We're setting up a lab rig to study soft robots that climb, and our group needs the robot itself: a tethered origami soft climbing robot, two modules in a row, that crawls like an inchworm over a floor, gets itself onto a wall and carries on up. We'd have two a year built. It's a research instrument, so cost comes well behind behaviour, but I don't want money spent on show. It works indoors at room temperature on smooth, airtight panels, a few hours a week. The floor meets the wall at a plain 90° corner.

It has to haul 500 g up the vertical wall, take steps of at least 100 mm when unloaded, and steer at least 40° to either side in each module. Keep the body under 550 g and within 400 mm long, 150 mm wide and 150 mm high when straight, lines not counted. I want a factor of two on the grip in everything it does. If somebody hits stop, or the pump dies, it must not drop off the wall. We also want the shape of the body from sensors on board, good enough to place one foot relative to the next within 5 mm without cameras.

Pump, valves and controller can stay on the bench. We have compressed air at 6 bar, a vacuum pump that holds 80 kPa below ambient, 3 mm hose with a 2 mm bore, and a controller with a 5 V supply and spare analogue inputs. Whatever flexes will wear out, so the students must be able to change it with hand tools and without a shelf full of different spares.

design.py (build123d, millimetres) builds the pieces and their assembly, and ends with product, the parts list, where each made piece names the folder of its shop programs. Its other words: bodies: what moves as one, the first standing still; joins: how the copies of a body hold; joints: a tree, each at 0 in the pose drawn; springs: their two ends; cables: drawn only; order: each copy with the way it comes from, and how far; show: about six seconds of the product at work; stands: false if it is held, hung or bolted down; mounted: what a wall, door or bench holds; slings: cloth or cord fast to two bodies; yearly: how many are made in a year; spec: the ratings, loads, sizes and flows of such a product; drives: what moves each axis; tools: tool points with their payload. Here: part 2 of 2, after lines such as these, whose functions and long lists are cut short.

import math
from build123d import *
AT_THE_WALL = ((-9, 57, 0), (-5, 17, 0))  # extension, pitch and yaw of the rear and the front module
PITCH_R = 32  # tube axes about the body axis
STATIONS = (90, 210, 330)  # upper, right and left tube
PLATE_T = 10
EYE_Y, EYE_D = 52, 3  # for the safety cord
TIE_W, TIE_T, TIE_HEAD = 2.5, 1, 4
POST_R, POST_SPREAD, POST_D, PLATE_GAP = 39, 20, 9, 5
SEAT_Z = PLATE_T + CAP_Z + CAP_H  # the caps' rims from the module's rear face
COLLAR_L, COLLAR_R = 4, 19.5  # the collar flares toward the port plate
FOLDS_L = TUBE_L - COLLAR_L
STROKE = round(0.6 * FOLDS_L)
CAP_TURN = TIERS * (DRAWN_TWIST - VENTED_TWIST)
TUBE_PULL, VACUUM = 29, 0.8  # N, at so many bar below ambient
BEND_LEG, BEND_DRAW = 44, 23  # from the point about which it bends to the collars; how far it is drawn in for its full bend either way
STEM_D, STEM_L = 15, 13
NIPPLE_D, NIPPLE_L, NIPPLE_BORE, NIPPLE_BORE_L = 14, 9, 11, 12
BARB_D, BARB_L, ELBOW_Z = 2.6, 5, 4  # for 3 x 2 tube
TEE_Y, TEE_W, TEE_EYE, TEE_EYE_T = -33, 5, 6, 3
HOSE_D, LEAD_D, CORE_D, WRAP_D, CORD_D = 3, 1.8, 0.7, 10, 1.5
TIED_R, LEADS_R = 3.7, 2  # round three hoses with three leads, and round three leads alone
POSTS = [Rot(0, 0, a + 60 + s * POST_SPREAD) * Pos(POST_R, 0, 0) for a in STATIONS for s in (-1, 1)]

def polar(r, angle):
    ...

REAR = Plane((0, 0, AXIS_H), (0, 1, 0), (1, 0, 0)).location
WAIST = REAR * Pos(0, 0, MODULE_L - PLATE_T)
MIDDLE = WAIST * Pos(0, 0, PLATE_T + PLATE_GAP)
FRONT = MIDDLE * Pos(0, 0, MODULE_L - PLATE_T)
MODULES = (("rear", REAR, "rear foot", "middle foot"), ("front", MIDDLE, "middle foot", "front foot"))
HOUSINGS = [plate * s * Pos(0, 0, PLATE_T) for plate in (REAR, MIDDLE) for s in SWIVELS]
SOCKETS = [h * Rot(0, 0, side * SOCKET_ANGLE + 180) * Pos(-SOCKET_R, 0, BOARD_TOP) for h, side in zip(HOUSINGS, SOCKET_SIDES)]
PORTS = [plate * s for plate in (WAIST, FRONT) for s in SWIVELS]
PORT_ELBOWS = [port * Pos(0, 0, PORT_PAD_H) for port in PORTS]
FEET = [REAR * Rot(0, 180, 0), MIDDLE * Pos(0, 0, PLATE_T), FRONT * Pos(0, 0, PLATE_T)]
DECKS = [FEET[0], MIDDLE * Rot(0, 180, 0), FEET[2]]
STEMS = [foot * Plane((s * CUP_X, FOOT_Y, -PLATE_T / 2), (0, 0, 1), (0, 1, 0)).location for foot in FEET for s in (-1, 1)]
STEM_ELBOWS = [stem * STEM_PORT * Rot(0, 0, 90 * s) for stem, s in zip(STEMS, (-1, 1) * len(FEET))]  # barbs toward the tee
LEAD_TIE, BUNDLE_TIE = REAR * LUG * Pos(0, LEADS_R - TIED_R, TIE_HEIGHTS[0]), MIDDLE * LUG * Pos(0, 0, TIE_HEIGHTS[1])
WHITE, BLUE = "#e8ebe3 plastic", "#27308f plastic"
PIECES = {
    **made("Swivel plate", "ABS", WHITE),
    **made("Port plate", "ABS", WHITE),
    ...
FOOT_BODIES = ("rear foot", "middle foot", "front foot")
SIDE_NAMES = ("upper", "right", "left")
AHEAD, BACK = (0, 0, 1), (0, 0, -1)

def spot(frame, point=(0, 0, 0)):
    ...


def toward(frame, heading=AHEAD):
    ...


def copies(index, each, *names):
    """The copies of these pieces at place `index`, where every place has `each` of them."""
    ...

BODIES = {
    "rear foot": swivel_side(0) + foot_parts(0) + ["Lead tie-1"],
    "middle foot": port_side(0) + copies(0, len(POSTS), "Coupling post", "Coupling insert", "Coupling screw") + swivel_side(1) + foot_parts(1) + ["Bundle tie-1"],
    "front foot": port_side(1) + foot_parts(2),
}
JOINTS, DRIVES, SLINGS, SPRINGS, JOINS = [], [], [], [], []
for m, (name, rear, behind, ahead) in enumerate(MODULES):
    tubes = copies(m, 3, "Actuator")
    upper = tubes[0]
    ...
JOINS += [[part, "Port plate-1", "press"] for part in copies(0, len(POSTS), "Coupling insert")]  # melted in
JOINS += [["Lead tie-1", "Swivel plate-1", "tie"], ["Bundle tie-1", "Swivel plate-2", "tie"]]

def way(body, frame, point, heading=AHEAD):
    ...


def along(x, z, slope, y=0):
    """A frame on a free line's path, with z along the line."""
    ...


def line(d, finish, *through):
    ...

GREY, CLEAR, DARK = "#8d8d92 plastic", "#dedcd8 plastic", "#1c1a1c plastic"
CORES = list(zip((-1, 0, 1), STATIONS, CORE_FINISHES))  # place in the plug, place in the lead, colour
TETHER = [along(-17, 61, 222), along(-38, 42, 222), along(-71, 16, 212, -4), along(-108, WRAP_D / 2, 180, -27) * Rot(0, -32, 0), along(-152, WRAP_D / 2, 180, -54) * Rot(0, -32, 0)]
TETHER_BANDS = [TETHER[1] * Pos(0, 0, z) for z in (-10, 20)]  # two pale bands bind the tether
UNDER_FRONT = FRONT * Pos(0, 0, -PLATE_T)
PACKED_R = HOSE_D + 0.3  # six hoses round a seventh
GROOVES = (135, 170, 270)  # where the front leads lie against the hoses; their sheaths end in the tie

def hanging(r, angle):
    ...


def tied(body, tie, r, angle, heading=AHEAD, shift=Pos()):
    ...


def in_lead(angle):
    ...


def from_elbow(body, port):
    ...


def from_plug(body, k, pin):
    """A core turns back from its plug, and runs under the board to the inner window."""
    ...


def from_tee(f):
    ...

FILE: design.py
# Pump, regulators, valves, tanks and controller stand on the bench; the robot carries no supply.
# Vacuum rail: pump, 0.8 bar below ambient, 15 L/min. Six proportional regulators, shut when unpowered, each feed one tube by a grey hose of the hanging bundle.
# Each foot has a branch of its own: non-return valve, 1 L tank, latching two-coil 3/2 valve, vacuum switch, and a clear hose to its tee.
# A lifted foot's valve shuts its tank off; a foot is vented only while another foot's switch shows 0.7 bar.
# 24 V rail: bench supply, 2 A, for the regulators and valve coils. The stop button cuts it and leaves the pump running:
# the tubes stay as they are, and each foot's valve stays where it is. If the pump fails too, a gripping foot holds on its own tank.
# 5 V rail: the controller's, 42 mA. Each encoder takes 7 mA and returns its angle to one analogue input by a three-core lead:
# the rear three in the wrapped tether, the front three in the bundle. Each vacuum switch has a digital input.
# Leads and hoses are tied to the swivel plates' lugs; the bundle slides through the front plate as the module shortens.
CABLES = [
    *[line(HOSE_D, GREY, from_elbow("middle foot", port), way("middle foot", MIDDLE, (*polar(2.2, a), PLATE_T / 2)), tied("middle foot", BUNDLE_TIE, HOSE_D / math.sqrt(3), a),
           way("front foot", UNDER_FRONT, polar(4, a + 60)), *hanging(PACKED_R, a + 60)) for a, port in zip(STATIONS, PORT_ELBOWS[:3])],
    *[line(HOSE_D, GREY, from_elbow("front foot", port), *hanging(PACKED_R, a)) for a, port in zip(STATIONS, PORT_ELBOWS[3:])],
    *[line(CORE_D, finish, *from_plug("middle foot", k, pin), tied("middle foot", BUNDLE_TIE, TIED_R - LEAD_D / 2, groove, AHEAD, in_lead(lay)))
      for k, groove in enumerate(GROOVES, 3) for pin, lay, finish in CORES],
    *[line(LEAD_D, DARK, tied("middle foot", BUNDLE_TIE, TIED_R - LEAD_D / 2, groove), way("front foot", UNDER_FRONT, polar(6, a + 30)), *hanging(5, a + 30))
      for a, groove in zip(STATIONS, GROOVES)],
    *[line(CORE_D, finish, *from_plug("rear foot", k, pin), tied("rear foot", LEAD_TIE, LEADS_R - LEAD_D / 2, a, BACK, in_lead(lay)), way("rear foot", TETHER[0] * in_lead(-lay), polar(2, -a)))
      for k, a in enumerate(STATIONS) for pin, lay, finish in CORES],
    line(WRAP_D, DARK, *[way("rear foot", frame, (0, 0)) for frame in TETHER]),
    *[line(TIE_T, WHITE, *[way("rear foot", frame, polar(WRAP_D / 2, a), (*polar(1, a + 90), 0)) for a in range(0, 361, 90)]) for frame in TETHER_BANDS],
    *[line(HOSE_D, CLEAR, from_elbow(FOOT_BODIES[k // 2], elbow), way(FOOT_BODIES[k // 2], FEET[k // 2], (s * 27, -38, 4.5), (-s, 0, -0.1)),
           way(FOOT_BODIES[k // 2], FEET[k // 2], (s * (BARB_L + 1), TEE_Y, TEE_W / 2), (-s, 0, 0)))
      for k, (elbow, s) in enumerate(zip(STEM_ELBOWS, (-1, 1) * len(FEET)))],
    line(HOSE_D, CLEAR, from_tee(0), way("rear foot", along(-18, 50, 180, -6), (0, 0)), *[way("rear foot", frame, (-(WRAP_D + HOSE_D) / 2, 0)) for frame in TETHER[1:]]),
    line(HOSE_D, CLEAR, from_tee(1), way("middle foot", MIDDLE, (0, -5, SEAT_Z)), way("front foot", UNDER_FRONT, (0, 0)), *hanging(0, 0)),
    line(HOSE_D, CLEAR, from_tee(2), way("front foot", FRONT, (-12, -12, 28), (0, 0.3, 1)), way("rear foot", along(208, 368, 92, -12), (0, 0))),
    line(CORD_D, WHITE, way("rear foot", REAR, (0, EYE_Y, PLATE_T), BACK), way("rear foot", along(-30, 108, 186), (0, 0))),  # safety cord
]


def put(parts, frame, heading=AHEAD, travel=25):
    return {"put": parts, "from": toward(frame, heading), "travel": travel}


def swivel_steps(k):
    frame, n = HOUSINGS[k], k + 1
    return [
        {"group": f"cap {n}", "steps": [{"put": [f"Cap-{n}"]}, put([f"Spindle-{n}"], frame)]},
        {"group": f"magnet {n}", "steps": [{"put": [f"Magnet screw-{n}"]}, put([f"Magnet-{n}"], frame, BACK)]},
        {"group": f"board {n}", "steps": [{"put": [f"Encoder board-{n}"]}, put([f"Lead socket-{n}"], frame)]},
        {"group": f"swivel {n}", "steps": [
            {"put": [f"Swivel housing-{n}"]},
            put(copies(k, 2, "Housing insert"), frame, BACK),
            put(copies(2 * k, 1, "Bearing outer ring", "Bearing inner ring"), frame, BACK),
            put(copies(2 * k, 1, "Bearing spacer"), frame),
            put(copies(2 * k + 1, 1, "Bearing outer ring", "Bearing inner ring"), frame),
            put(copies(2 * k + 1, 1, "Bearing spacer"), frame),
            put([f"@cap {n}"], frame),
            put([f"@magnet {n}"], frame, BACK),
            put([f"@board {n}"], frame, BACK),
            put(copies(k, 2, "Board screw"), frame, BACK)]},
        {"group": f"port {n}", "steps": [{"put": [f"Port plug-{n}"]}, put([f"Port insert-{n}"], PORTS[k], BACK), put([f"Elbow-{n}"], PORTS[k])]},
        {"group": f"tube {n}", "steps": [{"put": [f"Actuator-{n}"]}, put([f"@port {n}"], PORTS[k])]},
        {"group": f"cup {n}", "steps": [{"put": [f"Cup stem-{n}"]}, put([f"Suction cup-{n}"], STEMS[k], travel=50), put([f"Stem elbow-{n}"], STEMS[k], (1, 0, 0))]},
    ]


def foot_steps(f):
    return [*[put([f"@cup {2 * f + n}"], FEET[f], (0, -1, 0)) for n in (1, 2)], put(copies(f, 2, "Stem screw"), DECKS[f]),
            put([f"Tee-{f + 1}"], FEET[f]), put([f"Tee screw-{f + 1}"], FEET[f])]


def swivel_plate_steps(m, frame):
    return [{"put": [f"Swivel plate-{m + 1}"]}, *foot_steps(m), *[put([f"@swivel {3 * m + n}"], frame, travel=50) for n in (1, 2, 3)],
            put(copies(m, 6, "Housing screw"), frame, BACK), *[put([f"Lead plug-{k + 1}"], SOCKETS[k], (-1, 0, 0)) for k in range(3 * m, 3 * m + 3)]]


def tube_steps(m, rear, front):
    return [*[put([f"@tube {3 * m + n}"], rear, travel=15) for n in (1, 2, 3)], put([f"@port plate {m + 1}"], front, travel=40), put(copies(m, 6, "Port screw"), front)]


ORDER = [
    *[step for k in range(len(HOUSINGS)) for step in swivel_steps(k)],
    {"group": "port plate 1", "steps": [{"put": ["Port plate-1"]}, put(copies(0, len(POSTS), "Coupling insert"), WAIST)]},
    {"group": "port plate 2", "steps": [{"put": ["Port plate-2"]}, *foot_steps(2)]},
    {"group": "swivel plate 2", "steps": swivel_plate_steps(1, MIDDLE)},
    *swivel_plate_steps(0, REAR),
    {"put": ["Lead tie-1"], "in_place": "tied"},
    *tube_steps(0, REAR, WAIST),
    put(copies(0, len(POSTS), "Coupling post"), WAIST),
    put(["@swivel plate 2"], MIDDLE, travel=40),
    put(copies(0, len(POSTS), "Coupling screw"), MIDDLE, travel=60),
    {"put": ["Bundle tie-1"], "in_place": "tied"},
    *tube_steps(1, MIDDLE, FRONT),
]


def folds_length(extension, pitch, yaw, station):
    """The length of one tube's folds when its module bends as an arc."""
    legs, bend = (FOLDS_L - BEND_LEG + extension, BEND_LEG), math.radians(math.hypot(pitch, yaw))
    short_cut = min(legs) * (2 - bend / math.tan(bend / 2)) if bend else 0
    x, y = polar(PITCH_R, station)
    return sum(legs) - short_cut - x * math.radians(yaw) - y * math.radians(pitch)


def move(seconds, *settings):
    values = {}
    for (name, *_), setting in zip(MODULES, settings):
        values |= {f"{name} {axis}": value for axis, value in zip(("module.slide", "module.turn", "yaw"), setting)}
        for side, station in zip(SIDE_NAMES, STATIONS):
            values[f"{name} {side} twist"] = round(CAP_TURN * (FOLDS_L - folds_length(*setting, station)) / STROKE)
    return {"move": values, "seconds": seconds}


product = {
    "name": "Origami soft climbing robot, two modules",
    "yearly": 2,
    "pieces": PIECES,
    "bodies": BODIES,
    "joins": JOINS,
    "joints": JOINTS,
    "slings": SLINGS,
    "springs": SPRINGS,
    "drives": DRIVES,
    # There is no tool. One module hauls 0.5 kg up a wall: the load's cord is slung round the two lowest coupling posts, close to the surface
    "tools": [{"on": "Port plate-1", "at": spot(WAIST, (0, -polar(POST_R, POST_SPREAD)[0], PLATE_T + PLATE_GAP / 2)), "payload_kg": 0.5}],
    "cables": CABLES,
    "order": ORDER,
    "show": [
        move(2, *AT_THE_WALL),
        move(1.8, (-56, 5, 0), (-56, 0, 0)),
        move(1.8, (-3, 5, 0), (-3, 0, 0)),
        move(0.7, (-14, 5, -20), (-14, 0, -20)),
        move(1.4, (-14, 5, 20), (-14, 0, 20)),
        move(1.8, (-12, 54, 0), (-20, 40, 0)),
        move(0.8, *AT_THE_WALL),
    ],
    "stands": False,
    "mounted": copies(0, 2, "Suction cup"),
    "spec": {
        "grams": 420,
        "volts": 5,
        "flows": [  # the pressure is below ambient
            *[{"of": "air", "bar": VACUUM, "in": spot(p, (-BARB_L - 2, 0, ELBOW_Z)), "out": spot(p, (0, 0, -COLLAR_L - 2)), "bore": 1.2} for p in PORT_ELBOWS],
            *[{"of": "air", "bar": VACUUM, "in": spot(e, (-BARB_L - 2, 0, ELBOW_Z)), "out": spot(p, (0, 0, 1 - STEM_L - NIPPLE_L)), "bore": 1.2} for p, e in zip(STEMS, STEM_ELBOWS)],
        ],
    },
}
